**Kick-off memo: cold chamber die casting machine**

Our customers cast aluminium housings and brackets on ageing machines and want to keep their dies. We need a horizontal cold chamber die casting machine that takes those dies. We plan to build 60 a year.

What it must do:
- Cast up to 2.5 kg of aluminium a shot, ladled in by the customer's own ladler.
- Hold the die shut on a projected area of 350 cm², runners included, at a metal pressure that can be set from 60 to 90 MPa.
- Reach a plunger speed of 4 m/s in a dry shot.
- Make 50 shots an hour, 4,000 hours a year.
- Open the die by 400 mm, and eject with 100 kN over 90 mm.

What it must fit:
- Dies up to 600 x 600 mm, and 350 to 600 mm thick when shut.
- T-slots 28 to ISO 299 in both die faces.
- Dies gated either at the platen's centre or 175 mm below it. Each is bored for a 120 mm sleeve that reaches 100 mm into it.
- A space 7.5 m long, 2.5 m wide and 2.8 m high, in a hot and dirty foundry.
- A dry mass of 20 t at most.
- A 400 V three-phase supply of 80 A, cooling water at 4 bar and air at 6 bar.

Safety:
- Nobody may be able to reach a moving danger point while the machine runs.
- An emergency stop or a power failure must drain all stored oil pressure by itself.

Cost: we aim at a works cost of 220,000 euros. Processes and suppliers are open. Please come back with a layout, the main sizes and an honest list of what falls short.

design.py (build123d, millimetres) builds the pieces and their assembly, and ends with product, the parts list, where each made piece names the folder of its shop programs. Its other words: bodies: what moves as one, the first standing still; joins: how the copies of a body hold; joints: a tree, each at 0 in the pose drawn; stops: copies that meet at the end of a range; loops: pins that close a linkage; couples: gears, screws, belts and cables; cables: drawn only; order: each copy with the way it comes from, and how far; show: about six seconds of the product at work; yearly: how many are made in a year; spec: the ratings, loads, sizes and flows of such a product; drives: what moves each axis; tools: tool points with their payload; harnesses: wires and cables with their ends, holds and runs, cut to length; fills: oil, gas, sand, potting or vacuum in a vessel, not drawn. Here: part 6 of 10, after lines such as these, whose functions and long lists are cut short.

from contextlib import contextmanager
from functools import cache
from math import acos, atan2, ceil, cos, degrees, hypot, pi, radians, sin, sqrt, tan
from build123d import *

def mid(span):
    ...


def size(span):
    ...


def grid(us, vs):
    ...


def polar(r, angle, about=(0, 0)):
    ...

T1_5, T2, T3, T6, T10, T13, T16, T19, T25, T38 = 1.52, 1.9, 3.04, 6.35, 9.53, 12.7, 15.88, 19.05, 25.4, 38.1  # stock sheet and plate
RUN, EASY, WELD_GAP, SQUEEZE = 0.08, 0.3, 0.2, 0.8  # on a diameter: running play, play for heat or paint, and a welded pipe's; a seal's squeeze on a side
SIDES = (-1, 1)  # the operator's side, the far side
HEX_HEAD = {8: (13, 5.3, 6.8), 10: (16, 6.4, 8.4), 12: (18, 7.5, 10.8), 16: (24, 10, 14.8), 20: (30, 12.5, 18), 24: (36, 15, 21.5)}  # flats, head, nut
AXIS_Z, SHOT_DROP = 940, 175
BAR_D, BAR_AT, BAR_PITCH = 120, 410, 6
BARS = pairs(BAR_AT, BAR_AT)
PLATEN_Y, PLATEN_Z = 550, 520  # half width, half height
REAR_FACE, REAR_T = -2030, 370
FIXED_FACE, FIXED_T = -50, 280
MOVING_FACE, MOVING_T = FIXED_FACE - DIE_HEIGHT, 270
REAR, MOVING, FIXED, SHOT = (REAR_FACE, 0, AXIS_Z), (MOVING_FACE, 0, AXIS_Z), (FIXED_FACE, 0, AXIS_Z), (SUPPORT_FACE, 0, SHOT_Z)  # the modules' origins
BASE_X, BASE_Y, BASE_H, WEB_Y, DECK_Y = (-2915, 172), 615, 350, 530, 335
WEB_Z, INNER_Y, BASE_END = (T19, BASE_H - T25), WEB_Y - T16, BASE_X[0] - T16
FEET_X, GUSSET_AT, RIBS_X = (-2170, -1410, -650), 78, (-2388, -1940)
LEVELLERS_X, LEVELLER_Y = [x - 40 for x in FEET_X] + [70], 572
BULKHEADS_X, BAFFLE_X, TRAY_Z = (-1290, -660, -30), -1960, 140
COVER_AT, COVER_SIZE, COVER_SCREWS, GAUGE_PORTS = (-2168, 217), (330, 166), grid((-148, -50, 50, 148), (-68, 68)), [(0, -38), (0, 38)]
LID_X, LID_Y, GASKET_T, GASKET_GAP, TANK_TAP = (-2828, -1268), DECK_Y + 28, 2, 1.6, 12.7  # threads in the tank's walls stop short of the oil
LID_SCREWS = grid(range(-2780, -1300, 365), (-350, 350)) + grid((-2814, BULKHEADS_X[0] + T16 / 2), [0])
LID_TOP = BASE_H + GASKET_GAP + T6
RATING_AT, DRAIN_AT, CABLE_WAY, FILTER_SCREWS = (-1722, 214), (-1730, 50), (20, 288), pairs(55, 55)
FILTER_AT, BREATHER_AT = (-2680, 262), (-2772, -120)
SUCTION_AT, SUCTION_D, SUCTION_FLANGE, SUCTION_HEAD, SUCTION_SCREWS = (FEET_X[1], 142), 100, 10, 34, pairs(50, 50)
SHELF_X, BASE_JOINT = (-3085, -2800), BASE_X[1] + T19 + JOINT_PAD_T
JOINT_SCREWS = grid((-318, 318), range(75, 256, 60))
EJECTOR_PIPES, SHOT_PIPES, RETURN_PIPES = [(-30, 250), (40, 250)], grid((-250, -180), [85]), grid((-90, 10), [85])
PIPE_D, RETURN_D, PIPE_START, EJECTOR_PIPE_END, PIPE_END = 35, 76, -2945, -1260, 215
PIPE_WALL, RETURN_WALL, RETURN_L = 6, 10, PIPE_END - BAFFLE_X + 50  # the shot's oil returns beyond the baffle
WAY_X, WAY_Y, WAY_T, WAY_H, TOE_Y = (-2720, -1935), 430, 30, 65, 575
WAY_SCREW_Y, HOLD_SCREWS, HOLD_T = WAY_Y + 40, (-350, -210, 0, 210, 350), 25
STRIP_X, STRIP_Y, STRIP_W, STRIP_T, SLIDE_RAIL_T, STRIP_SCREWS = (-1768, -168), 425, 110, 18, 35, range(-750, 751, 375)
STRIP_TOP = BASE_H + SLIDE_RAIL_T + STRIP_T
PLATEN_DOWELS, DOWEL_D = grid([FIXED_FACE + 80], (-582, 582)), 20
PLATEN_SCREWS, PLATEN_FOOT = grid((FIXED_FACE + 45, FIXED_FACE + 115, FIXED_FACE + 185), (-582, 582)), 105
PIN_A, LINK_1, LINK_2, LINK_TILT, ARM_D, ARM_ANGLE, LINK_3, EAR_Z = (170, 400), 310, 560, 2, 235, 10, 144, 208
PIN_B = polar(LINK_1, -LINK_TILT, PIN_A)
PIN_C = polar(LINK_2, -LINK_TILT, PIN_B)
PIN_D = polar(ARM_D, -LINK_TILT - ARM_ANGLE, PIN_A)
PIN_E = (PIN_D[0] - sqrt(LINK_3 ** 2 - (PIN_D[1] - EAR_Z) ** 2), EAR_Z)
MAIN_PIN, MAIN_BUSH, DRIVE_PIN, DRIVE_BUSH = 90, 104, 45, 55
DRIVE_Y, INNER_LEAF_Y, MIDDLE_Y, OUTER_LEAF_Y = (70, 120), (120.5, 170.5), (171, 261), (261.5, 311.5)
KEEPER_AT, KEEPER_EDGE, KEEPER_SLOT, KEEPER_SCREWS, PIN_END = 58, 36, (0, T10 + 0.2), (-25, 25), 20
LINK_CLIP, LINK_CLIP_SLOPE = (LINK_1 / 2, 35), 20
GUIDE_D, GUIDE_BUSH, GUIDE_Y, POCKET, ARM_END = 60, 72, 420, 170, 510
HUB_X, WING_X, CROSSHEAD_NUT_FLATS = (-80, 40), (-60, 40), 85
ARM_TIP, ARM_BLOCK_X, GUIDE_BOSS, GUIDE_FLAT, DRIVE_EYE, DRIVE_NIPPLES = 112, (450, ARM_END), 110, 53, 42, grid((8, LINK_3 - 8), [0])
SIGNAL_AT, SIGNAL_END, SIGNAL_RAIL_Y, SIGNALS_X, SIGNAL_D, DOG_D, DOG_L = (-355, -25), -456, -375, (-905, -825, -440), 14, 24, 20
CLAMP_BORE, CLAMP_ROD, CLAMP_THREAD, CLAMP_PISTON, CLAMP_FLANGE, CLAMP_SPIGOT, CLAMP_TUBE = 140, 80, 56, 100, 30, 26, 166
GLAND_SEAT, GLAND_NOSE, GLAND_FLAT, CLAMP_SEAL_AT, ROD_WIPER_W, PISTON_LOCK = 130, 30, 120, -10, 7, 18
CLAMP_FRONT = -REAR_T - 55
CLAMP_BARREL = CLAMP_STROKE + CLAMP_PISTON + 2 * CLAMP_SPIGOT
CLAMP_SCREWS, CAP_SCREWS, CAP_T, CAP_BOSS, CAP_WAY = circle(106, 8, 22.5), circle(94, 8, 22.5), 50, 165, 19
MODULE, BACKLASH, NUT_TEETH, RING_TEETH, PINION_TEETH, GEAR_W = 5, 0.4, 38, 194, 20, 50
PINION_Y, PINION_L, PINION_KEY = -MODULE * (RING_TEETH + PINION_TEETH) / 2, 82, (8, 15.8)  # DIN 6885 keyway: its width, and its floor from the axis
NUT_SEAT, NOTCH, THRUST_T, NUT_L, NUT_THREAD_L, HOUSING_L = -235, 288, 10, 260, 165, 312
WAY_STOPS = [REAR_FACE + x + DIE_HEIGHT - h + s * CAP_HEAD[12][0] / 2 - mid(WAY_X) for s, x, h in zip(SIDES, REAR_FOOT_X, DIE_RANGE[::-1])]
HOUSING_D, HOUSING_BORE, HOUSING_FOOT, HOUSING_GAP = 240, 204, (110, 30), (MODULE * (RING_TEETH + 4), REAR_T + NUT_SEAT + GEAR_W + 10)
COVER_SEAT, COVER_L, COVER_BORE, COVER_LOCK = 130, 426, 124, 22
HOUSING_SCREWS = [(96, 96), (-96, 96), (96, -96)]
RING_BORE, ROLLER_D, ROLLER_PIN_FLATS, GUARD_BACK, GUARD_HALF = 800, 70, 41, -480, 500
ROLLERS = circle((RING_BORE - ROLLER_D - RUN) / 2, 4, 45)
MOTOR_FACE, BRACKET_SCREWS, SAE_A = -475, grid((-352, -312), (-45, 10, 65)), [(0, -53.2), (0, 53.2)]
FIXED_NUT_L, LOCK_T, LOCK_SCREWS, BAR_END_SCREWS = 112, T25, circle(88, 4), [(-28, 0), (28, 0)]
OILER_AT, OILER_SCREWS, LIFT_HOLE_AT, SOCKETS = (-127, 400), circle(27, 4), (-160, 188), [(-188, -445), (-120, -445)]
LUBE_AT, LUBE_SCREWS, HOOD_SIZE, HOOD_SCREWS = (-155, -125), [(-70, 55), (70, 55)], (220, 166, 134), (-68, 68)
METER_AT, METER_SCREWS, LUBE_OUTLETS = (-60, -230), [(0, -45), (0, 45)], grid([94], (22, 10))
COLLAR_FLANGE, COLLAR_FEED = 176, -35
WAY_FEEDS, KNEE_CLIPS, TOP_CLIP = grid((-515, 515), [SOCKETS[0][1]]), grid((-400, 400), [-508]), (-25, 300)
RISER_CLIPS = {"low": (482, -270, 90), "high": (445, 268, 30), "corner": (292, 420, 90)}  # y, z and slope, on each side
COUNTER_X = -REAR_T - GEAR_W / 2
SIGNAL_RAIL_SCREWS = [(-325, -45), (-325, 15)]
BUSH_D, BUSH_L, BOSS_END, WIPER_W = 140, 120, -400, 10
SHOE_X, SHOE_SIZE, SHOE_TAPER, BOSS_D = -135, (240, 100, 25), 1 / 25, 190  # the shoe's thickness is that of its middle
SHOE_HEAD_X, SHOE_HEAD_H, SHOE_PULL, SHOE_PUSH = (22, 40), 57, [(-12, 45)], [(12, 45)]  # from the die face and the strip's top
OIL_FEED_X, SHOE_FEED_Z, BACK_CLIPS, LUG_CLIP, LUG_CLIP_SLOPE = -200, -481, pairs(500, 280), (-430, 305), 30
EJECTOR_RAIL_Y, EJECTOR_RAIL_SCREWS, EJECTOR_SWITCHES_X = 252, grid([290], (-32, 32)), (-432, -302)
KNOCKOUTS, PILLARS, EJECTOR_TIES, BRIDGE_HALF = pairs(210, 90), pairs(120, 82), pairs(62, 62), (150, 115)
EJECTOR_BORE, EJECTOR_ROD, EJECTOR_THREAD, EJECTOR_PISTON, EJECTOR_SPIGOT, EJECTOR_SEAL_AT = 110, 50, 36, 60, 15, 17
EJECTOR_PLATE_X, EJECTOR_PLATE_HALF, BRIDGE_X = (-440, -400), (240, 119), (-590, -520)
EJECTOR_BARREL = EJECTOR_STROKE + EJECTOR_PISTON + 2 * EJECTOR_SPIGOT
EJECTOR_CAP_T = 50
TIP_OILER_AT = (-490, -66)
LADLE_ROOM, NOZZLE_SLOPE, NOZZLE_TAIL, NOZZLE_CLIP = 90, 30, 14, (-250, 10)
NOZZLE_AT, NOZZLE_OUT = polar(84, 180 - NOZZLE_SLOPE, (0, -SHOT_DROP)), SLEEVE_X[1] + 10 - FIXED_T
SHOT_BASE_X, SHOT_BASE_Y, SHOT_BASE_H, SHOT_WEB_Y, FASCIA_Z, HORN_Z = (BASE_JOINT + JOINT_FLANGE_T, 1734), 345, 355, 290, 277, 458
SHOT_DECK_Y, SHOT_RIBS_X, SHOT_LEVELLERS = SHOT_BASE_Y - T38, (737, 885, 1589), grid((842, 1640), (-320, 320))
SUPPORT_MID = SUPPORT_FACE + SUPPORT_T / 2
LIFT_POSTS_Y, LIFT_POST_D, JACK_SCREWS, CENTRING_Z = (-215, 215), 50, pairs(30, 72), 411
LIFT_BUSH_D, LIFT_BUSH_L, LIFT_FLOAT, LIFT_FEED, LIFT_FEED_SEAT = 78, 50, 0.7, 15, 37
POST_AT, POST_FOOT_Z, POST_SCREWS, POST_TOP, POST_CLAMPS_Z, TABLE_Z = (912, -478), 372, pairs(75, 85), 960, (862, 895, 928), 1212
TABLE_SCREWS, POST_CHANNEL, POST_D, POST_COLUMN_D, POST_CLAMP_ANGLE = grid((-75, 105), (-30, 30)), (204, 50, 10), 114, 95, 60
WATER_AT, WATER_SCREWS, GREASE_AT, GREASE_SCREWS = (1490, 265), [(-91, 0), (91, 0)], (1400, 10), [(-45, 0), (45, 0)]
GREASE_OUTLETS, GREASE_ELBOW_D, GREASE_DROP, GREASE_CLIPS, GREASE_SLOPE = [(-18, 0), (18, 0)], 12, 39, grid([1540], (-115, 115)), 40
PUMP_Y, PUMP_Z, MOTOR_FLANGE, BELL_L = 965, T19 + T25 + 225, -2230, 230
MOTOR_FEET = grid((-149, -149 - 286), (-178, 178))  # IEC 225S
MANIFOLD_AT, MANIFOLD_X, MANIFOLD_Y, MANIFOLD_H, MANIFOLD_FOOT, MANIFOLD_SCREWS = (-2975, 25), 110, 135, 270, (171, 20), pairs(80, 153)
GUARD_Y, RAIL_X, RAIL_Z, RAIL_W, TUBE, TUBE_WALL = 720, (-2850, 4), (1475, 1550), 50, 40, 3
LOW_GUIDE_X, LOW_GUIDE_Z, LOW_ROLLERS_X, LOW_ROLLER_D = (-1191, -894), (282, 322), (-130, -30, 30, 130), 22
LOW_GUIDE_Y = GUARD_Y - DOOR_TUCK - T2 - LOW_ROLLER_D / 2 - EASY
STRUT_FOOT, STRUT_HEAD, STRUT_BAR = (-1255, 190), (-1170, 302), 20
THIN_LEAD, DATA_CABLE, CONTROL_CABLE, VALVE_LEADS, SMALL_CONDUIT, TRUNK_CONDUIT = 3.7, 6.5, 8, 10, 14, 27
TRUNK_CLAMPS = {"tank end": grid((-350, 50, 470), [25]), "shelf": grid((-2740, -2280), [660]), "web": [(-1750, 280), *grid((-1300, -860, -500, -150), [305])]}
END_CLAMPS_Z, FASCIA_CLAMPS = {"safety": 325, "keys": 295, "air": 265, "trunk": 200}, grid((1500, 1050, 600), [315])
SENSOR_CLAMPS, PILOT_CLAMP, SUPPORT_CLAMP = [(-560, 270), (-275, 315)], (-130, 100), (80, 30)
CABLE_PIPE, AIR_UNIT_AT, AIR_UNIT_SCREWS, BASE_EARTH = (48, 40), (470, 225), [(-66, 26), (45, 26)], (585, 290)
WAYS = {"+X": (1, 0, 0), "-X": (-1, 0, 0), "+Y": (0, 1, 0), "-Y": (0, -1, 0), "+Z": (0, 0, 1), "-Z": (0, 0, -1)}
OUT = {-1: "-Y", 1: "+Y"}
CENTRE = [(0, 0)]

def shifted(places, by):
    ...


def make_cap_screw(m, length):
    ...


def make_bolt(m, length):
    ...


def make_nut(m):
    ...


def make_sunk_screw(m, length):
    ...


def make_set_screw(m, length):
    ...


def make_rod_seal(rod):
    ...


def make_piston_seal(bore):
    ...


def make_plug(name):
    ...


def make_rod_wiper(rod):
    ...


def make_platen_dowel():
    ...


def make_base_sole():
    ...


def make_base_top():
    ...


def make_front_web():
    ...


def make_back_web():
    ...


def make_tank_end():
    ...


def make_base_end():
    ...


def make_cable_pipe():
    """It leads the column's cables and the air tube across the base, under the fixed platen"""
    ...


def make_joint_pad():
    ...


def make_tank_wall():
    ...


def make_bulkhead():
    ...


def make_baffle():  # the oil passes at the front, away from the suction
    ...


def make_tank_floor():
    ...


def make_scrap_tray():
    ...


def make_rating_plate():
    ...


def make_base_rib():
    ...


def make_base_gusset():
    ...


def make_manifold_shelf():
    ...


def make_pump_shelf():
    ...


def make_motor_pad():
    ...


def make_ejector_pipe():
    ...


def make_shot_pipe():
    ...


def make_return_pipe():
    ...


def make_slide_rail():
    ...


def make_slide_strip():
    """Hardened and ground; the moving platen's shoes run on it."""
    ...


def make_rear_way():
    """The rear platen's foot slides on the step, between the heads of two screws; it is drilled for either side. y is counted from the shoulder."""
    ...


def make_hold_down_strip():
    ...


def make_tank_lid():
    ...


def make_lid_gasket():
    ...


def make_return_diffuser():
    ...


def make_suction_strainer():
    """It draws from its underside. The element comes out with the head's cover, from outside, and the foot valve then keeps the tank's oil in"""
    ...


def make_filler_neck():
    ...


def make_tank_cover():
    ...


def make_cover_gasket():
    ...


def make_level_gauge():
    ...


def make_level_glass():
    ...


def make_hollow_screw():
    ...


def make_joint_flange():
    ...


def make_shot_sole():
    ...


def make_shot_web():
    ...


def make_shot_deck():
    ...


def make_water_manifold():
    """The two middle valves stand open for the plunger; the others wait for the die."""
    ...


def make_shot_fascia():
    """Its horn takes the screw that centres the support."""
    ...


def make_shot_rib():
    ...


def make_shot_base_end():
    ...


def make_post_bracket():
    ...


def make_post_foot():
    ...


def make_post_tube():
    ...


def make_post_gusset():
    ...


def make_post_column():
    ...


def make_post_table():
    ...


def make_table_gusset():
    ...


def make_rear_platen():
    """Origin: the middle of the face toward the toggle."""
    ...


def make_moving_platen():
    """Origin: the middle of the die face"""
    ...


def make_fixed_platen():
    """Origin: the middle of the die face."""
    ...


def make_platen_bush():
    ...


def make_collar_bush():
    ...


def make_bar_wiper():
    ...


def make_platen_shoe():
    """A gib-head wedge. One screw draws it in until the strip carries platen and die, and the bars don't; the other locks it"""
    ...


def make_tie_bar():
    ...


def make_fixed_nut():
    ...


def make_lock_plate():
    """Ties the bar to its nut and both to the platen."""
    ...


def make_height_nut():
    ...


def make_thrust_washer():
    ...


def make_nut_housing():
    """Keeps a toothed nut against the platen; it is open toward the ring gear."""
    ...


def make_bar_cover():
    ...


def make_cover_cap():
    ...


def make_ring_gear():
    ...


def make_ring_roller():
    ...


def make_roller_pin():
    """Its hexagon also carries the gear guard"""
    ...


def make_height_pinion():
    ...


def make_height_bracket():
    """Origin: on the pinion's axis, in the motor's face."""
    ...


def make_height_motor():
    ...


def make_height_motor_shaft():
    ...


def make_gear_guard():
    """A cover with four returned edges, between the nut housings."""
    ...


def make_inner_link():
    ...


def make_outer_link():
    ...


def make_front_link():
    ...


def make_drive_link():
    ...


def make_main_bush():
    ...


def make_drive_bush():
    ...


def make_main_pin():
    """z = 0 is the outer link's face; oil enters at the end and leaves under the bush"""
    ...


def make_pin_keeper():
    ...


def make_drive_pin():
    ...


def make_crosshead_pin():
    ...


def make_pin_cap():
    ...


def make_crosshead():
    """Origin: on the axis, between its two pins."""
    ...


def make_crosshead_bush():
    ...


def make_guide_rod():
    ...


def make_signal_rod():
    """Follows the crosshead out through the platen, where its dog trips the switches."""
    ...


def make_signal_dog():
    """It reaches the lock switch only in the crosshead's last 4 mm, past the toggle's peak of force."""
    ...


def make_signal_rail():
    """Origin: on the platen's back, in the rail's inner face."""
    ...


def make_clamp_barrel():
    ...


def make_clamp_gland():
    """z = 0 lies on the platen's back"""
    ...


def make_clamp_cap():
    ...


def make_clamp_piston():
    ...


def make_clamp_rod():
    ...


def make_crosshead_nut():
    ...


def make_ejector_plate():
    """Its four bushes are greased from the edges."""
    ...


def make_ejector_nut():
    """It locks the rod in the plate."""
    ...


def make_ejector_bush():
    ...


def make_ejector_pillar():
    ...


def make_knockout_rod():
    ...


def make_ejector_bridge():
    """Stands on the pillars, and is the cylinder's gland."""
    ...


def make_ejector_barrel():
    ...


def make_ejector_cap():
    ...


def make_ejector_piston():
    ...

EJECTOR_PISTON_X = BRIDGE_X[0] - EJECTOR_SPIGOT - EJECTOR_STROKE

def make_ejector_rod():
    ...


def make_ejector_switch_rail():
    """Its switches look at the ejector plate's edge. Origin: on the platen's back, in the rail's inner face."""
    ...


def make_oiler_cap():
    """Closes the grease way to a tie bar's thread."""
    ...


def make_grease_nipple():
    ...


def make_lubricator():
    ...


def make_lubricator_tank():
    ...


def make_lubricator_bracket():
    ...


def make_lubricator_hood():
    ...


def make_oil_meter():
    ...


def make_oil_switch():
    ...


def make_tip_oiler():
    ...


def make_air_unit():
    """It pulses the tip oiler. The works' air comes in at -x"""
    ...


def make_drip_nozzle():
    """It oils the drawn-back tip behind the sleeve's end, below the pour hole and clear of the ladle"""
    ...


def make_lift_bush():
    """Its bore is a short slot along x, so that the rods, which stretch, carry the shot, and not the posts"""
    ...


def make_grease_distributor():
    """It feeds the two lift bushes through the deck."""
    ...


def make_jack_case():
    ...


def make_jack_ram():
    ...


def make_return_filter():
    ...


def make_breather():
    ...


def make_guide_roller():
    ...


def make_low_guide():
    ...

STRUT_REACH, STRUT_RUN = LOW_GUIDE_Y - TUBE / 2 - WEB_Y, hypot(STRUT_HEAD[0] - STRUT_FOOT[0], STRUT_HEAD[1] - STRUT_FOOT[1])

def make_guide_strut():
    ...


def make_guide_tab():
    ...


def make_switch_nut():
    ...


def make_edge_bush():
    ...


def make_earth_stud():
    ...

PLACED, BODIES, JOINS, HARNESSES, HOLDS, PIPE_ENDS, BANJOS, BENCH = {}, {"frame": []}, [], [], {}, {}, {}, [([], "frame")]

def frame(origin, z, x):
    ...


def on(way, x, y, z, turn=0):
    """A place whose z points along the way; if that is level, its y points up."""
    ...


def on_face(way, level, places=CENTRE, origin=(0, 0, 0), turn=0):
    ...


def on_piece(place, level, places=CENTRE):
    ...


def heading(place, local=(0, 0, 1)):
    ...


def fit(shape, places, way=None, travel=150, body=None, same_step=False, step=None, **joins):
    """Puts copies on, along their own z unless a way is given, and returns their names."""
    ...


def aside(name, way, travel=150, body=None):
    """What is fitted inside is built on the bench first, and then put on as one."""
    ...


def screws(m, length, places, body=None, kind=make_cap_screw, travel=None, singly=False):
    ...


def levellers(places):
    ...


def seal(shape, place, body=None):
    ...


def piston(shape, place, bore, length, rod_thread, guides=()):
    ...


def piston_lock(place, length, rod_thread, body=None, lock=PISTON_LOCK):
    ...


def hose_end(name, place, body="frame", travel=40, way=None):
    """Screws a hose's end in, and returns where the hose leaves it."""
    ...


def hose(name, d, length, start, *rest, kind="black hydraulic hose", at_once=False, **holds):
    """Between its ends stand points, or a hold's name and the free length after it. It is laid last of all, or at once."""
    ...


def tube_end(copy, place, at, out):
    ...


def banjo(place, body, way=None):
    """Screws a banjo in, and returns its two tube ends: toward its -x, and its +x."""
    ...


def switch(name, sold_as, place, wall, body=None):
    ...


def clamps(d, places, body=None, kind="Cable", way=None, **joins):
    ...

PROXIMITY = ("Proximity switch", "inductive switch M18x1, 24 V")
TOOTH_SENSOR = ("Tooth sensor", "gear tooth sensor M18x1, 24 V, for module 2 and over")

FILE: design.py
def fit_base():
    """All seams are MAG fillet welds."""
    with aside("base", "+Z"):
        soles, webs, tops = [], [], []
        floor = fit(make_tank_floor(), Pos(BASE_X[0], 0, T19))
        for s in SIDES:
            flipped, along = Rot(90 - 90 * s, 0, 0), "+X" if s > 0 else "-X"
            with aside(f"girder {OUT[s]}", OUT[s]):
                sole = fit(make_base_sole(), Pos(0, 0, T19 / 2) * flipped, weld=floor)
                web = fit(make_back_web() if s > 0 else make_front_web(), Pos(0, INNER_Y if s > 0 else -WEB_Y, 0), weld=sole + floor)
                top = fit(make_base_top(), Pos(0, 0, BASE_H - T25 / 2) * flipped, "+Z", weld=web)
                fit(make_base_rib(), [on(along, x - s * T13 / 2, s * WEB_Y, T19) for x in RIBS_X], OUT[s], weld=sole + web + top)
                fit(make_base_gusset(), [on(along, x + k * GUSSET_AT - s * T13 / 2, s * WEB_Y, T19) for x in FEET_X for k in SIDES], OUT[s], weld=sole + web)
                tab = fit(make_guide_tab(), on("+Z", LOW_GUIDE_X[1] - 40, s * (LOW_GUIDE_Y - TUBE / 2), WEB_Z[1] - T13, 90 - 90 * s), OUT[s], weld=top)
                run = Vector(STRUT_HEAD[0] - STRUT_FOOT[0], 0, STRUT_HEAD[1] - STRUT_FOOT[1])
                strut = fit(make_guide_strut(), frame((STRUT_FOOT[0], s * WEB_Y, STRUT_FOOT[1]), run + (0, s * STRUT_REACH, 0), run.normalized() * STRUT_REACH - (0, s * STRUT_RUN, 0)), OUT[s], weld=web)
                fit(make_low_guide(), Pos(mid(LOW_GUIDE_X), s * LOW_GUIDE_Y, LOW_GUIDE_Z[0]), OUT[s], weld=tab + strut)
            soles, webs, tops = soles + sole, webs + web, tops + top
        fit(make_rating_plate(), on("-Y", RATING_AT[0], -WEB_Y, RATING_AT[1]), weld=webs[:1])
        fit(make_baffle(), on("+X", BAFFLE_X, 0, 0), "-X", 1000, weld=floor + webs[1:])
        wall = fit(make_tank_wall(), on("+X", BULKHEADS_X[0], 0, 0), travel=1500, weld=webs + floor)
        for x, after in zip(BULKHEADS_X, BULKHEADS_X[1:]):
            fit(make_scrap_tray(), Pos(x, 0, TRAY_Z), "+X", 1500, weld=webs)
            fit(make_bulkhead(), on("+X", after, 0, 0), travel=900, weld=webs)
        fit(make_cable_pipe(), on_face("+Y", 0, [CABLE_WAY]), "+X", 300, weld=webs)
        end = fit(make_base_end(), on("+X", BASE_X[1], 0, 0), weld=soles + webs + tops)
        fit(make_joint_pad(), on("+X", BASE_X[1] + T19, 0, 0), weld=end)
        fit(make_earth_stud(), on("+X", BASE_X[1] + T19, *BASE_EARTH), weld=end)
        tank_end = fit(make_tank_end(), on("+X", BASE_END, 0, 0), "-X", weld=soles + webs + tops + floor)
        fit(make_ejector_pipe(), on_face("+X", PIPE_START, EJECTOR_PIPES), "-X", 1800, weld=tank_end + wall)
        fit(make_shot_pipe(), on_face("+X", PIPE_START, SHOT_PIPES), "-X", 3300, weld=tank_end + wall + end)
        fit(make_return_pipe(), on_face("-X", PIPE_END, RETURN_PIPES), "+X", RETURN_L + 100, weld=wall + end)
        fit(make_manifold_shelf(), Pos(MANIFOLD_AT[0], 0, WEB_Z[1]), weld=tank_end + tops)
        shelf = fit(make_pump_shelf(), Pos(MOTOR_FLANGE, BASE_Y, 0), "+Y", weld=soles[1:])
        fit(make_motor_pad(), [Pos(MOTOR_FLANGE, PUMP_Y + y, T19) for _, y in MOTOR_FEET[:2]], weld=shelf)
        HOLDS["trunk"] = [hold for plate, places in ((tank_end, on_face("-X", BASE_END, TRUNK_CLAMPS["tank end"], turn=180)), (shelf, on_face("+Z", T19, TRUNK_CLAMPS["shelf"])),
                                                     (webs[1:], on_face("+Y", WEB_Y, TRUNK_CLAMPS["web"], turn=180))) for hold in clamps(TRUNK_CONDUIT, places, kind="Weld", weld=plate)]
        for name, z in END_CLAMPS_Z.items():
            HOLDS["end", name], = clamps(TRUNK_CONDUIT if name == "trunk" else CONTROL_CABLE, on("+Y", BASE_X[1] + T19 / 2, BASE_Y, z, 180), kind="Weld", weld=end)
        HOLDS["clamp sensors"] = clamps(CONTROL_CABLE, [on("-X", BASE_END, *at, turn) for at, turn in zip(SENSOR_CLAMPS, (200, 90))], kind="Weld", weld=tank_end)
    for s, web in zip(SIDES, webs):
        fit(make_edge_bush(), on_face(OUT[s], s * WEB_Y, [CABLE_WAY]), press=[web])
    levellers(grid(LEVELLERS_X, (-LEVELLER_Y, LEVELLER_Y)))
    for name, x, places in (("G3/4", EJECTOR_PIPE_END, EJECTOR_PIPES), ("G3/4", PIPE_END, SHOT_PIPES), ("G2", PIPE_END, RETURN_PIPES)):
        PIPE_ENDS.update({at: hose_end(name, on_face("+X", x, [at])) for at in places})
    cover = on("-Y", COVER_AT[0], -WEB_Y - GASKET_GAP, COVER_AT[1])
    fit(make_cover_gasket(), on_piece(cover, -GASKET_GAP))
    fit(make_tank_cover(), cover)
    screws(8, 20, on_piece(cover, T10, COVER_SCREWS), kind=make_sunk_screw)
    fit(make_level_gauge(), on_piece(cover, T10))
    fit(make_level_glass(), on_piece(cover, T10 + 10), same_step=True)
    fit(make_hollow_screw(), on_piece(cover, T10 + 7, GAUGE_PORTS), travel=30)
    fit(make_plug("G3/4"), on_face("+Y", WEB_Y, [DRAIN_AT]))
    suction, = on_face("+Y", WEB_Y, [SUCTION_AT])
    fit(make_suction_strainer(), suction, travel=400)
    screws(8, 20, on_piece(suction, SUCTION_FLANGE, SUCTION_SCREWS))
    fit(make_return_diffuser(), on_face("-X", PIPE_END - RETURN_L, RETURN_PIPES), [[-30, 0, 0], [0, 250, 0], [0, 0, 450]])
    fit(make_lid_gasket(), Pos(mid(LID_X), 0, BASE_H))
    with aside("tank lid", "+Z"):
        lid = fit(make_tank_lid(), Pos(mid(LID_X), 0, BASE_H + GASKET_GAP))
        fit(make_filler_neck(), Pos(*BREATHER_AT, LID_TOP), weld=lid)
    screws(8, 20, on_face("+Z", LID_TOP, LID_SCREWS))
    fit(make_return_filter(), FILTER, travel=260)
    screws(8, 16, on_piece(FILTER, 10, FILTER_SCREWS))
    fit(make_breather(), Pos(*BREATHER_AT, LID_TOP + 20))
    for s in SIDES:
        rail, way = Pos(mid(STRIP_X), s * STRIP_Y, BASE_H), on("+Z", mid(WAY_X), s * TOE_Y, BASE_H, 90 - 90 * s)
        fit(make_slide_rail(), rail)
        fit(make_slide_strip(), on_piece(rail, SLIDE_RAIL_T))
        screws(8, 60, on_piece(rail, SLIDE_RAIL_T + STRIP_T - 9, grid(STRIP_SCREWS, [0])))
        fit(make_rear_way(), way)
        screws(12, 35, on_piece(way, WAY_T - 13, [(0, WAY_SCREW_Y - TOE_Y)]))
        screws(12, 55, on_face("+Z", BASE_H + WAY_T, [(mid(WAY_X) + x, s * WAY_SCREW_Y) for x in WAY_STOPS]))
        fit(make_guide_roller(), on_face("+Z", LOW_GUIDE_Z[1], grid([mid(LOW_GUIDE_X) + x for x in LOW_ROLLERS_X], [s * LOW_GUIDE_Y])))
    fit(make_fixed_platen(), Pos(*FIXED))
    screws(24, 130, on_face("+Z", BASE_H + PLATEN_FOOT, PLATEN_SCREWS))
    fit(make_platen_dowel(), on_face("+Z", WEB_Z[1], PLATEN_DOWELS), press=["Fixed platen-1"])


FILTER = on("+Z", *FILTER_AT, LID_TOP, 90)
HALVES = {"upper": Pos(*REAR), "lower": Pos(*REAR) * Rot(180, 0, 0)}


def link_at(half, start, end, y):
    return HALVES[half] * Pos(start[0], y, start[1]) * Rot(0, -degrees(atan2(end[1] - start[1], end[0] - start[0])), 0)


def fit_main_pins(half, at, toward, body):
    for s in SIDES:
        place = HALVES[half] * frame((at[0], s * OUTER_LEAF_Y[1], at[1]), (0, s, 0), (toward[0] - at[0], 0, toward[1] - at[1]))
        fit(make_main_pin(), place, travel=450, body=body)
        fit(make_pin_keeper(), place, [heading(place, (12, 0, 0)), heading(place, (0, 0, 60))], body=body)
        screws(10, 25, on_piece(place, T10, grid([KEEPER_AT], KEEPER_SCREWS)), body)
        BANJOS[half, s, at] = banjo(place * Pos(0, 0, PIN_END) * Rot(0, 0, -67 * s * (at == PIN_B)), body)  # the knee's outlet points to the middle of its swing


def fit_bushed_link(name, link, bush, place, length, width, way, body, nipples=()):
    with aside(name, way, 300, body):
        eye = fit(link, place)
        fit(bush, [place * on("+Y", x, -width / 2, 0) for x in (0, length)], press=eye)
        if nipples:
            fit(make_grease_nipple(), [place * at for at in nipples])


def fit_ejector():
    back = lambda x, places=CENTRE: on_face("-X", x, places, MOVING)
    cap = BRIDGE_X[0] - EJECTOR_BARREL
    fit(make_ejector_pillar(), back(-MOVING_T, PILLARS), travel=450)
    with aside("ejector plate", "-X", 700, "ejector"):
        plate = fit(make_ejector_plate(), back(EJECTOR_PLATE_X[1]))
        fit(make_ejector_bush(), back(EJECTOR_PLATE_X[1], PILLARS), press=plate)
        fit(make_knockout_rod(), on_face("+X", EJECTOR_PLATE_X[1], KNOCKOUTS, MOVING))
        fit(make_ejector_rod(), on_face("+X", EJECTOR_PISTON_X, origin=MOVING), "-X")
        fit(make_ejector_nut(), on_face("+X", EJECTOR_PLATE_X[1], origin=MOVING))
        for s, way in zip(SIDES, ("-Z", "+Z")):
            fit(make_grease_nipple(), on_face(way, s * EJECTOR_PLATE_HALF[1], [(mid(EJECTOR_PLATE_X), y) for y, z in PILLARS if s * z > 0], MOVING))
    with aside("ejector bridge", "-X", 350):
        bridge = fit(make_ejector_bridge(), back(BRIDGE_X[1]))
        seal(make_rod_seal(EJECTOR_ROD), back(BRIDGE_X[1] - EJECTOR_SEAL_AT))
        fit(make_rod_wiper(EJECTOR_ROD), back(BRIDGE_X[1]), "+X", press=bridge)
        seal(make_piston_seal(EJECTOR_BORE), back(BRIDGE_X[0] - EJECTOR_SPIGOT / 2))
    screws(20, 120, back(BRIDGE_X[0], PILLARS))
    with aside("ejector piston", "-X", body="ejector"):
        piston(make_ejector_piston(), *back(EJECTOR_PISTON_X), EJECTOR_BORE, EJECTOR_PISTON, EJECTOR_THREAD)
    piston_lock(*back(EJECTOR_PISTON_X), EJECTOR_PISTON, EJECTOR_THREAD, "ejector")
    fit(make_ejector_barrel(), back(BRIDGE_X[0]), travel=250)
    with aside("ejector cap", "-X"):
        fit(make_ejector_cap(), back(cap))
        seal(make_piston_seal(EJECTOR_BORE), back(cap + EJECTOR_SPIGOT / 2))
    screws(16, 280, back(cap - EJECTOR_CAP_T, EJECTOR_TIES))
    with aside("ejector switches", "+Y", 400):
        fit(make_ejector_switch_rail(), Pos(*MOVING) * Pos(-MOVING_T, EJECTOR_RAIL_Y, 0))
        for place in on_face("+Y", EJECTOR_RAIL_Y + T3, grid(EJECTOR_SWITCHES_X, [0]), MOVING):
            switch(*PROXIMITY, place, T3)
    screws(8, 16, back(-MOVING_T - T3, EJECTOR_RAIL_SCREWS))


def fit_clamp_cylinder():
    back = lambda x, places=CENTRE: on_face("-X", x, places, REAR)
    shoulder, cap = CLAMP_FRONT - CLAMP_SPIGOT, CLAMP_FRONT - CLAMP_BARREL
    nut, = on_face("+X", PIN_E[0] + HUB_X[1], origin=REAR)
    fit(make_clamp_rod(), on_face("+X", shoulder, origin=REAR), "-X", 900, "crosshead")
    fit(make_crosshead_nut(), nut, body="crosshead")
    screws(8, 12, nut * on("+Y", 0, CLAMP_THREAD / 2 + 12, 20), "crosshead", make_set_screw, travel=20)
    with aside("clamp gland", "-X", 250):
        gland = fit(make_clamp_gland(), back(-REAR_T))
        seal(make_rod_seal(CLAMP_ROD), back(-REAR_T - CLAMP_SEAL_AT))
        fit(make_rod_wiper(CLAMP_ROD), back(GLAND_NOSE - REAR_T), "+X", press=gland)
        seal(make_piston_seal(CLAMP_BORE), back(CLAMP_FRONT - CLAMP_SPIGOT / 2))
    with aside("clamp piston", "-X", body="crosshead"):
        piston(make_clamp_piston(), *back(shoulder), CLAMP_BORE, CLAMP_PISTON, CLAMP_THREAD)
    piston_lock(*back(shoulder), CLAMP_PISTON, CLAMP_THREAD, "crosshead")
    fit(make_clamp_barrel(), back(CLAMP_FRONT))
    screws(20, 120, back(CLAMP_FRONT - CLAMP_FLANGE, CLAMP_SCREWS), singly=True)
    with aside("clamp cap", "-X"):
        fit(make_clamp_cap(), back(cap))
        seal(make_piston_seal(CLAMP_BORE), back(cap + CLAMP_SPIGOT / 2))
    screws(16, 80, back(cap - CAP_T, CAP_SCREWS))


def fit_clamp():
    with aside("clamp", "+Z", 1300, "rear platen"):
        platen = fit(make_rear_platen(), Pos(*REAR))
        fit(make_collar_bush(), on_face("+X", 0, BARS, REAR), press=platen)
        for s in SIDES:
            fit(make_main_bush(), on_face(OUT[s], s * MIDDLE_Y[0], grid([PIN_A[0]], (-PIN_A[1], PIN_A[1])), REAR), travel=400, press=platen)
        with aside("crosshead", "+Z", 800, "crosshead"):
            crosshead = fit(make_crosshead(), Pos(*REAR) * Pos(PIN_E[0], 0, 0))
            fit(make_crosshead_bush(), on_face("+X", PIN_E[0] + WING_X[0], grid((-GUIDE_Y, GUIDE_Y), [0]), REAR), press=crosshead)
            fit(make_grease_nipple(), on_face("+Z", GUIDE_FLAT, grid([PIN_E[0] + mid(WING_X)], (-GUIDE_Y, GUIDE_Y)), REAR))
        fit(make_guide_rod(), on_face("+X", -POCKET, grid((-GUIDE_Y, GUIDE_Y), [0]), REAR), travel=750)
        screws(10, 20, on_face("+Z", (GUIDE_D - RUN) / 2 + 20, grid([mid(ARM_BLOCK_X)], (-GUIDE_Y, GUIDE_Y)), REAR), kind=make_set_screw, travel=90)
        fit_clamp_cylinder()
        for half, origin in HALVES.items():
            outward, rear = heading(origin), f"{half} rear link"
            for s in SIDES:
                fit_bushed_link(f"{half} drive link {OUT[s]}", make_drive_link(), make_drive_bush(), link_at(half, PIN_E, PIN_D, s * mid(DRIVE_Y)), LINK_3, size(DRIVE_Y), outward, f"{half} drive link {OUT[s]}",
                                on_face("-Z", -DRIVE_EYE, DRIVE_NIPPLES))
            fit(make_crosshead_pin(), origin * on("+Y", PIN_E[0], 0, PIN_E[1]), travel=700, body="crosshead")
            for s in SIDES:
                cap = origin * on(OUT[s], PIN_E[0], s * (DRIVE_Y[1] + 0.3), PIN_E[1])
                fit(make_pin_cap(), cap, body="crosshead")
                screws(10, 25, on_piece(cap, T6), "crosshead")
            inner = [link_at(half, PIN_A, PIN_B, s * mid(INNER_LEAF_Y)) for s in SIDES]
            fit(make_inner_link(), inner, outward, 300, rear)
            fit(make_drive_pin(), origin * on("+Y", PIN_D[0], 0, PIN_D[1]), travel=750, body=rear)
            x, z = polar(ARM_D, -ARM_ANGLE)
            screws(10, 20, [place * on("-Z", x, 0, z - (DRIVE_PIN - RUN) / 2 - 20) for place in inner], rear, make_set_screw, travel=60)
            fit(make_outer_link(), [link_at(half, PIN_A, PIN_B, s * mid(OUTER_LEAF_Y)) for s in SIDES], outward, 300, rear)
            fit_main_pins(half, PIN_A, PIN_B, rear)
            for s in SIDES:
                fit_bushed_link(f"{half} front link {OUT[s]}", make_front_link(), make_main_bush(), link_at(half, PIN_B, PIN_C, s * mid(MIDDLE_Y)), LINK_2, size(MIDDLE_Y), outward, f"{half} front link {OUT[s]}")
            fit_main_pins(half, PIN_B, PIN_A, rear)
        with aside("moving platen", "+X", 500, "moving platen"):
            platen = fit(make_moving_platen(), Pos(*MOVING))
            for way, face in (("+X", 0), ("-X", BOSS_END)):
                ends = on_face(way, face, BARS, MOVING)
                fit(make_platen_bush(), [end * Pos(0, 0, -BUSH_L - WIPER_W) for end in ends], press=platen)
                fit(make_bar_wiper(), [end * Pos(0, 0, -WIPER_W) for end in ends], press=platen)
            for s in SIDES:
                shoe = (MOVING_FACE + SHOE_X, s * STRIP_Y, STRIP_TOP)
                fit(make_platen_shoe(), Pos(*shoe), "-Z")
                head = on("+X", MOVING_FACE, *shoe[1:])
                screws(10, 55, on_piece(head, SHOE_HEAD_X[1], SHOE_PULL) + on_piece(head, 55, SHOE_PUSH))
            fit_ejector()
        for half in HALVES:
            fit_main_pins(half, PIN_C, (PIN_C[0] + 1, PIN_C[1]), "moving platen")
    fit_lubrication()
    for s in SIDES:
        strip = on("+Z", mid(WAY_X), s * TOE_Y, BASE_H + WAY_H, 90 - 90 * s)
        fit(make_hold_down_strip(), strip, OUT[s])
        fit(make_cap_screw(16, 100), on_piece(strip, HOLD_T - 13, grid(HOLD_SCREWS, [18])), [[0, 0, 115], [0, s * 300, 0]])
    fit(make_tie_bar(), [Pos(0, y, AXIS_Z + z) for y, z in BARS], "-X", 3300)
    nuts = on_face("+X", FIXED_T, BARS, FIXED)
    fit(make_fixed_nut(), nuts)
    fit(make_lock_plate(), [nut * Pos(0, 0, FIXED_NUT_L) for nut in nuts])
    screws(16, 40, [q for nut in nuts for q in on_piece(nut, FIXED_NUT_L + LOCK_T - 14, BAR_END_SCREWS)])
    screws(16, 170, [q for nut in nuts for q in on_piece(nut, FIXED_NUT_L + LOCK_T, LOCK_SCREWS)])


def meshed(x, y, z, teeth):
    """The place of a gear that meshes with the ring, which has a tooth toward +y."""
    bearing = degrees(atan2(z, y))
    return Pos(*REAR) * frame((x, y, z), WAYS["-X"], (0, *polar(1, bearing + 180 + (bearing * RING_TEETH / 360 % 1 + 0.5 - teeth // 4) * 360 / teeth)))


HEIGHT_MOTOR_AT = Pos(*REAR) * on("-X", MOTOR_FACE, PINION_Y, 0)


def fit_height_drive():
    body, back = "rear platen", lambda x, places=CENTRE: on_face("-X", x, places, REAR)
    fit(make_thrust_washer(), back(NUT_SEAT, BARS), travel=650, body=body)
    for k, bar in enumerate(BARS, 1):
        fit(make_height_nut(), meshed(NUT_SEAT - THRUST_T, *bar, NUT_TEETH), travel=650, body=f"height nut {k}")
    fit(make_ring_gear(), back(-REAR_T - 0.1), travel=900, body="ring gear")
    fit(make_ring_roller(), back(-REAR_T, ROLLERS), body=body)
    fit(make_roller_pin(), back(-REAR_T, ROLLERS), body=body)
    housings = [Pos(*REAR) * frame((NUT_SEAT, y, z), WAYS["-X"], (0, y - z, y + z)) for y, z in BARS]
    fit(make_nut_housing(), housings, travel=650, body=body)
    screws(16, 60, [q for housing in housings for q in on_piece(housing, HOUSING_FOOT[1], HOUSING_SCREWS)], body)
    for housing in housings:
        cover = fit(make_bar_cover(), on_piece(housing, HOUSING_L), travel=400, body=body)
        fit(make_cover_cap(), on_piece(housing, HOUSING_L + COVER_L), body=body, press=cover)
        screws(10, 20, housing * on("-X", -(COVER_SEAT - RUN) / 2 - 20, 0, HOUSING_L - COVER_LOCK), body, make_set_screw, travel=57)
    pinion = meshed(-REAR_T - 0.1, PINION_Y, 0, PINION_TEETH)
    with aside("height motor", "-Y", 200, body):
        fit(make_height_bracket(), Pos(HEIGHT_MOTOR_AT.position))
        fit(make_height_pinion(), pinion, "+Y", body="height pinion")
        fit(make_height_motor(), HEIGHT_MOTOR_AT)
        fit(make_height_motor_shaft(), meshed(MOTOR_FACE, PINION_Y, 0, PINION_TEETH), body="height pinion", same_step=True)
        screws(12, 35, on_piece(HEIGHT_MOTOR_AT, 14, SAE_A), singly=True)
        screws(8, 12, pinion * on("+X", 27.5, 0, 68), "height pinion", make_set_screw)
    screws(12, 80, on_face("-Y", PINION_Y - 70, BRACKET_SCREWS, REAR), body)
    with aside("signal rail", "-X", 700, body):
        fit(make_signal_rail(), Pos(*REAR) * Pos(-REAR_T, SIGNAL_RAIL_Y, 0))
        for place in on_face("-Y", SIGNAL_RAIL_Y - T6, grid(SIGNALS_X, [SIGNAL_AT[1]]), REAR):
            switch(*PROXIMITY, place, T6)
    screws(8, 20, back(-REAR_T - T6, SIGNAL_RAIL_SCREWS), body)
    fit(make_signal_rod(), back(PIN_E[0] + WING_X[0], [SIGNAL_AT]), travel=1400, body="crosshead")
    dog, = back(SIGNAL_END + DOG_L, [SIGNAL_AT])
    fit(make_signal_dog(), dog, travel=600, body="crosshead")
    screws(5, 8, dog * on("+Y", 0, SIGNAL_D / 2 + 8, DOG_L / 2), "crosshead")
    with aside("gear guard", "-X", 900, body):
        fit(make_gear_guard(), on_face("+X", GUARD_BACK, origin=REAR))
        counter, = on_face("+Y", GUARD_HALF, [(COUNTER_X, 0)], REAR)  # it counts the ring gear's teeth
        fit(make_switch_nut(), counter)
        switch(*TOOTH_SENSOR, counter * Pos(0, 0, 4), 4 + T1_5)
    screws(8, 16, back(GUARD_BACK, ROLLERS), body)


def fit_lubrication():
    body = "rear platen"
    for s in SIDES:
        cap, = on_face(OUT[s], s * PLATEN_Y, [OILER_AT], REAR)
        fit(make_oiler_cap(), cap, body=body)
        screws(6, 16, on_piece(cap, 6, OILER_SCREWS), body)
        fit(make_grease_nipple(), on_piece(cap, 12) + on_face(OUT[s], s * PLATEN_Y, [(COLLAR_FEED, -BAR_AT)], REAR), body=body)
    wall, = on_face("-Y", -PLATEN_Y, [LUBE_AT], REAR)
    fit(make_lubricator_bracket(), wall, body=body)
    fit(make_lubricator(), on_piece(wall, T3), body=body)
    fit(make_lubricator_tank(), on_piece(wall, T3), body=body, same_step=True)
    screws(8, 20, on_piece(wall, T3 + 5, LUBE_SCREWS), body)
    fit(make_oil_switch(), on_face("-Y", -PLATEN_Y, SOCKETS, REAR), body=body)
    meter, = on_face("+Z", PLATEN_Z, [METER_AT], REAR)
    meters = fit(make_oil_meter(), meter, body=body)
    screws(6, 40, on_piece(meter, 16, METER_SCREWS), body)
    fit_oil_lines([tube_end("Lubricator-1", wall, (x, -12, T3 + z), (0, -1, 0)) for x, z in LUBE_OUTLETS], lambda at, out: tube_end(*meters, meter, at, out))
    fit(make_lubricator_hood(), on_face("+Y", -PLATEN_Y - HOOD_SIZE[2] - 2, [LUBE_AT], REAR), "-Y", body=body)
    for s, way in zip(SIDES, ("-X", "+X")):
        screws(5, 8, [wall * q for q in on_face(way, s * HOOD_SIZE[0] / 2, grid(HOOD_SCREWS, [22]))], body)


def fit_tip_oiler():
    oiler, = on_face("+X", FIXED_T, [TIP_OILER_AT], FIXED)
    outlet = tube_end(*fit(make_tip_oiler(), oiler), oiler, (0, 42, 156), (0, 1, 0))
    over_hole, = on_face("+X", FIXED_T, [NOZZLE_AT], FIXED, -NOZZLE_SLOPE)
    nozzle = tube_end(*fit(make_drip_nozzle(), over_hole), over_hole, (-NOZZLE_TAIL, 0, NOZZLE_OUT), (-1, 0, 0))
    clip, = clamps(4, on_face("+X", FIXED_T, [NOZZLE_CLIP], FIXED))
    hose("tip oil", 4, 335, outlet, (340, -440, 970), "clip", 240, nozzle, kind="grey PTFE hose", clip=clip)
    service = on("+X", BASE_X[1] + T19, *AIR_UNIT_AT)
    valve = tube_end(*fit(make_air_unit(), service), service, (65, 0, 26), (1, 0, 0))
    screws(6, 16, on_piece(service, 4, AIR_UNIT_SCREWS))
    harness("Hose tip air", {"oiler": tube_end("Tip oiler-1", oiler, (0, -48, 156), (0, -1, 0)), "valve": valve}, {"end": HOLDS["end", "air"]},
            [["oiler", (340, -555, 640), (200, -665, 440), (140, -650, 300), *through_base(0, -10), "end", (215, 615, 240), "valve"]],
            cables=[{"kind": "black PU hose 8x5", "d": CONTROL_CABLE, "from": "oiler", "to": "valve"}])


def through_base(dx, dz):
    return [(CABLE_WAY[0] + dx, y, CABLE_WAY[1] + dz) for y in (-WEB_Y, -400, 400, WEB_Y)]

def fit_oil_lines(outlets, meter):
    """Four lines of 4 mm tube. Each passes the three pins of a link chain and goes on to that corner's tie bar;
    the lower two begin at the rear platen's ways and end at the shoes. Every banjo meters its own point."""
    body, oil = "rear platen", lambda name, *run, **holds: hose(f"oil {name}", 4, *run, kind="grey nylon hose", at_once=True, **holds)
    rear, moving = (lambda *at, origin=origin: tuple(a + b for a, b in zip(origin, at)) for origin in (REAR, MOVING))
    risers = {s: {name: clamps(4, on_face("+X", 0, [(s * y, z)], REAR, -s * slope), body)[0] for name, (y, z, slope) in RISER_CLIPS.items()} for s in SIDES}
    top, = clamps(4, on_face("+Z", PLATEN_Z, [TOP_CLIP], REAR), body)
    oil("supply", 345, outlets[0], rear(-50, -570, -250), rear(10, -550, -335), "low", 570, rear(20, -482, 150), "high", 235, "corner", 230, rear(12, -305, 525), rear(-30, -330, 532),
        meter((0, -55, 8), (0, -1, 0)), **risers[-1])
    for s, feed, clip in zip(SIDES, WAY_FEEDS, KNEE_CLIPS):
        side, outlet = OUT[s], lambda y: meter((22, y, 8), (1, 0, 0))
        way = banjo(*on_face("+X", 0, [feed], REAR, -90), body)
        knee, = clamps(4, on_face("+X", 0, [clip], REAR, 90 + 90 * s), body)
        if s < 0:
            oil(f"upper {side}", 330, outlet(-30), rear(70, -320, 535), rear(115, -338, 440), BANJOS["upper", s, PIN_A][0])
            oil(f"way {side}", 340, outlets[1], rear(-55, -556, -260), rear(-5, -556, -370), way[0])
        else:
            oil(f"upper {side}", 565, outlet(18), rear(-10, -150, 528), rear(-60, 200, 528), "top", 270, rear(70, 330, 520), rear(115, 338, 440), BANJOS["upper", s, PIN_A][0], top=top)
            oil(f"way {side}", 615, outlet(30), rear(-15, -100, 523), rear(-12, 220, 526), rear(16, 280, 505), "corner", 235, "high", 570, rear(20, 482, 150), "low", 180, way[0], **risers[1])
        oil(f"lower {side}", 150, way[1], "knee", 230, rear(90, s * 338, -490), BANJOS["lower", -s, PIN_A][0], knee=knee)
        for half, up in zip(HALVES, (1, -1)):
            a, b, c = (BANJOS[half, up * s, pin] for pin in (PIN_A, PIN_B, PIN_C))
            bar = banjo(*on_face(side, s * PLATEN_Y, [(OIL_FEED_X, up * BAR_AT)], MOVING, 90 * up), "moving platen")
            back, = clamps(4, on_face("-X", -MOVING_T, [at for at in BACK_CLIPS if at[0] * s > 0 and at[1] * up > 0], MOVING, 90 + 90 * s), "moving platen")
            cheek = link_at(half, PIN_A, PIN_B, 0) * on(OUT[up * s], LINK_CLIP[0], up * s * OUTER_LEAF_Y[1], LINK_CLIP[1], 90 + up * s * (90 - LINK_CLIP_SLOPE))
            link, = clamps(4, cheek, f"{half} rear link")
            lug, = clamps(4, on_face(side, s * OUTER_LEAF_Y[1], [(LUG_CLIP[0], up * LUG_CLIP[1])], MOVING, 90 + s * (90 + up * LUG_CLIP_SLOPE)), "moving platen")
            oil(f"{half} link {side}", 152, a[1], "link", 205, b[0], link=link)
            oil(f"{half} knee {side}", 660, b[1], c[0])
            oil(f"{half} bar {side}", 142, c[1], "lug", 252, "back", 230, moving(-250, s * 585, up * 295), bar[0], lug=lug, back=back)
        oil(f"shoe {side}", 55, bar[1], banjo(*on_face(side, s * PLATEN_Y, [(OIL_FEED_X, SHOE_FEED_Z)], MOVING, -90), "moving platen")[0])


def fit_shot_base():
    with aside("shot base", "+X"):
        sole = fit(make_shot_sole(), Pos(SUPPORT_MID, 0, 0))
        webs = fit(make_shot_web(), [on("-Y", mid(SHOT_BASE_X), y, 0) for y in (T16 - SHOT_WEB_Y, SHOT_WEB_Y)], "+Z", weld=sole)
        deck = fit(make_shot_deck(), Pos(SUPPORT_MID, 0, SHOT_BASE_H - T19), weld=webs)
        flange = fit(make_joint_flange(), on("+X", BASE_JOINT, 0, 0), "-X", weld=sole + webs)
        fit(make_shot_base_end(), on("+X", SHOT_BASE_X[1], 0, 0), weld=sole + webs)
        for s, web in zip(SIDES, webs):
            fit(make_shot_fascia(), on("-Y", SUPPORT_MID, SHOT_BASE_Y if s > 0 else -SHOT_DECK_Y, 0), OUT[s], weld=deck + flange)
            fit(make_shot_rib(), [on("+X" if s > 0 else "-X", x - s * T13 / 2, s * SHOT_WEB_Y, T19) for x in SHOT_RIBS_X], OUT[s], weld=[web] + sole)
        fit(make_post_bracket(), Pos(*POST_AT, POST_FOOT_Z), "-Y", weld=["Shot fascia-1"])
        HOLDS["fascia"] = clamps(VALVE_LEADS, on_face("+Y", SHOT_BASE_Y, FASCIA_CLAMPS), kind="Weld", weld=["Shot fascia-2"])
    screws(16, 50, on_face("+X", SHOT_BASE_X[0], JOINT_SCREWS), kind=make_bolt, singly=True)
    levellers(SHOT_LEVELLERS)
    fit_lift_bushes(deck)
    jack = Pos(SUPPORT_MID, 0, T19)
    fit(make_jack_case(), jack, travel=450)
    fit(make_jack_ram(), jack, body="shot unit", same_step=True)
    screws(12, 35, on_piece(jack, 22, JACK_SCREWS))
    water = Pos(*WATER_AT, SHOT_BASE_H)
    fit(make_water_manifold(), water)
    screws(6, 40, on_piece(water, 22, WATER_SCREWS))


def fit_lift_bushes(deck):
    """Their grease lines are clipped under the deck, which the fitter reaches through the base's open end"""
    through_end = [[0, 0, -80], [400, 0, 0]]
    bushes = [on("+Z", SUPPORT_MID, y, SHOT_BASE_H - LIFT_BUSH_L, 90 + 90 * s) for s, y in zip(SIDES, LIFT_POSTS_Y)]
    fit(make_lift_bush(), bushes, press=deck)
    seat = Pos(*GREASE_AT, SHOT_BASE_H)
    distributor, = fit(make_grease_distributor(), seat)
    screws(6, 40, on_piece(seat, 16, GREASE_SCREWS))
    for s, bush, outlet, at, lengths in zip(SIDES, bushes, GREASE_OUTLETS, GREASE_CLIPS, ((197, 153), (157, 153))):
        elbow = seat * on("+Z", *outlet, -GREASE_DROP, s * GREASE_SLOPE)
        clip, = clamps(4, on_face("-Z", SHOT_BASE_H - T19, [at], turn=-s * GREASE_SLOPE), way=through_end)
        inlet = banjo(bush * on("+Y", 0, LIFT_FEED_SEAT, LIFT_FEED), "frame", [[0, -s * 30, 0], *through_end])[s < 0]
        hose(f"grease {OUT[s]}", 4, lengths[0], tube_end(distributor, elbow, (GREASE_ELBOW_D / 2, 0, 0), (1, 0, 0)), "clip", lengths[1], inlet, kind="grey nylon hose", at_once=True, clip=clip)


def fit_ladler_post():
    clamped = polar(EASY, POST_CLAMP_ANGLE + 90, POST_AT)  # the three bolts press the column against the tube's far wall
    foot, table = Pos(*POST_AT, POST_FOOT_Z), Pos(*clamped, TABLE_Z)
    with aside("post", "+Z"):
        plate = fit(make_post_foot(), foot)
        post = fit(make_post_tube(), foot * Pos(0, 0, T16) * Rot(0, 0, POST_CLAMP_ANGLE), weld=plate)
        for k in range(4):
            gusset = foot * Rot(0, 0, 90 * k) * on("-Y", 57, T6 / 2, T16)
            fit(make_post_gusset(), gusset, heading(gusset, (1, 0, 0)), weld=plate + post)
    screws(12, 45, on_piece(foot, T16, POST_SCREWS), kind=make_bolt)
    fit(make_nut(12), on_face("-Z", POST_FOOT_Z - 10, shifted(POST_SCREWS, POST_AT)), travel=60)
    with aside("post column", "+Z", 400):
        column = fit(make_post_column(), table)
        top = fit(make_post_table(), table, weld=column)
        fit(make_table_gusset(), table * on("-Y", POST_COLUMN_D / 2 - EASY, T6 / 2, 0), "-Y", weld=column + top)
    screws(12, 30, [Pos(*clamped, z) * Rot(0, 0, POST_CLAMP_ANGLE) * on("-Y", 0, EASY - POST_COLUMN_D / 2 - 30, 0) for z in POST_CLAMPS_Z], kind=make_bolt)
    fit(make_nut(12), on_piece(table, T13, TABLE_SCREWS))
    screws(12, 30, on_piece(table, T13 + HEX_HEAD[12][2], TABLE_SCREWS), kind=make_bolt)
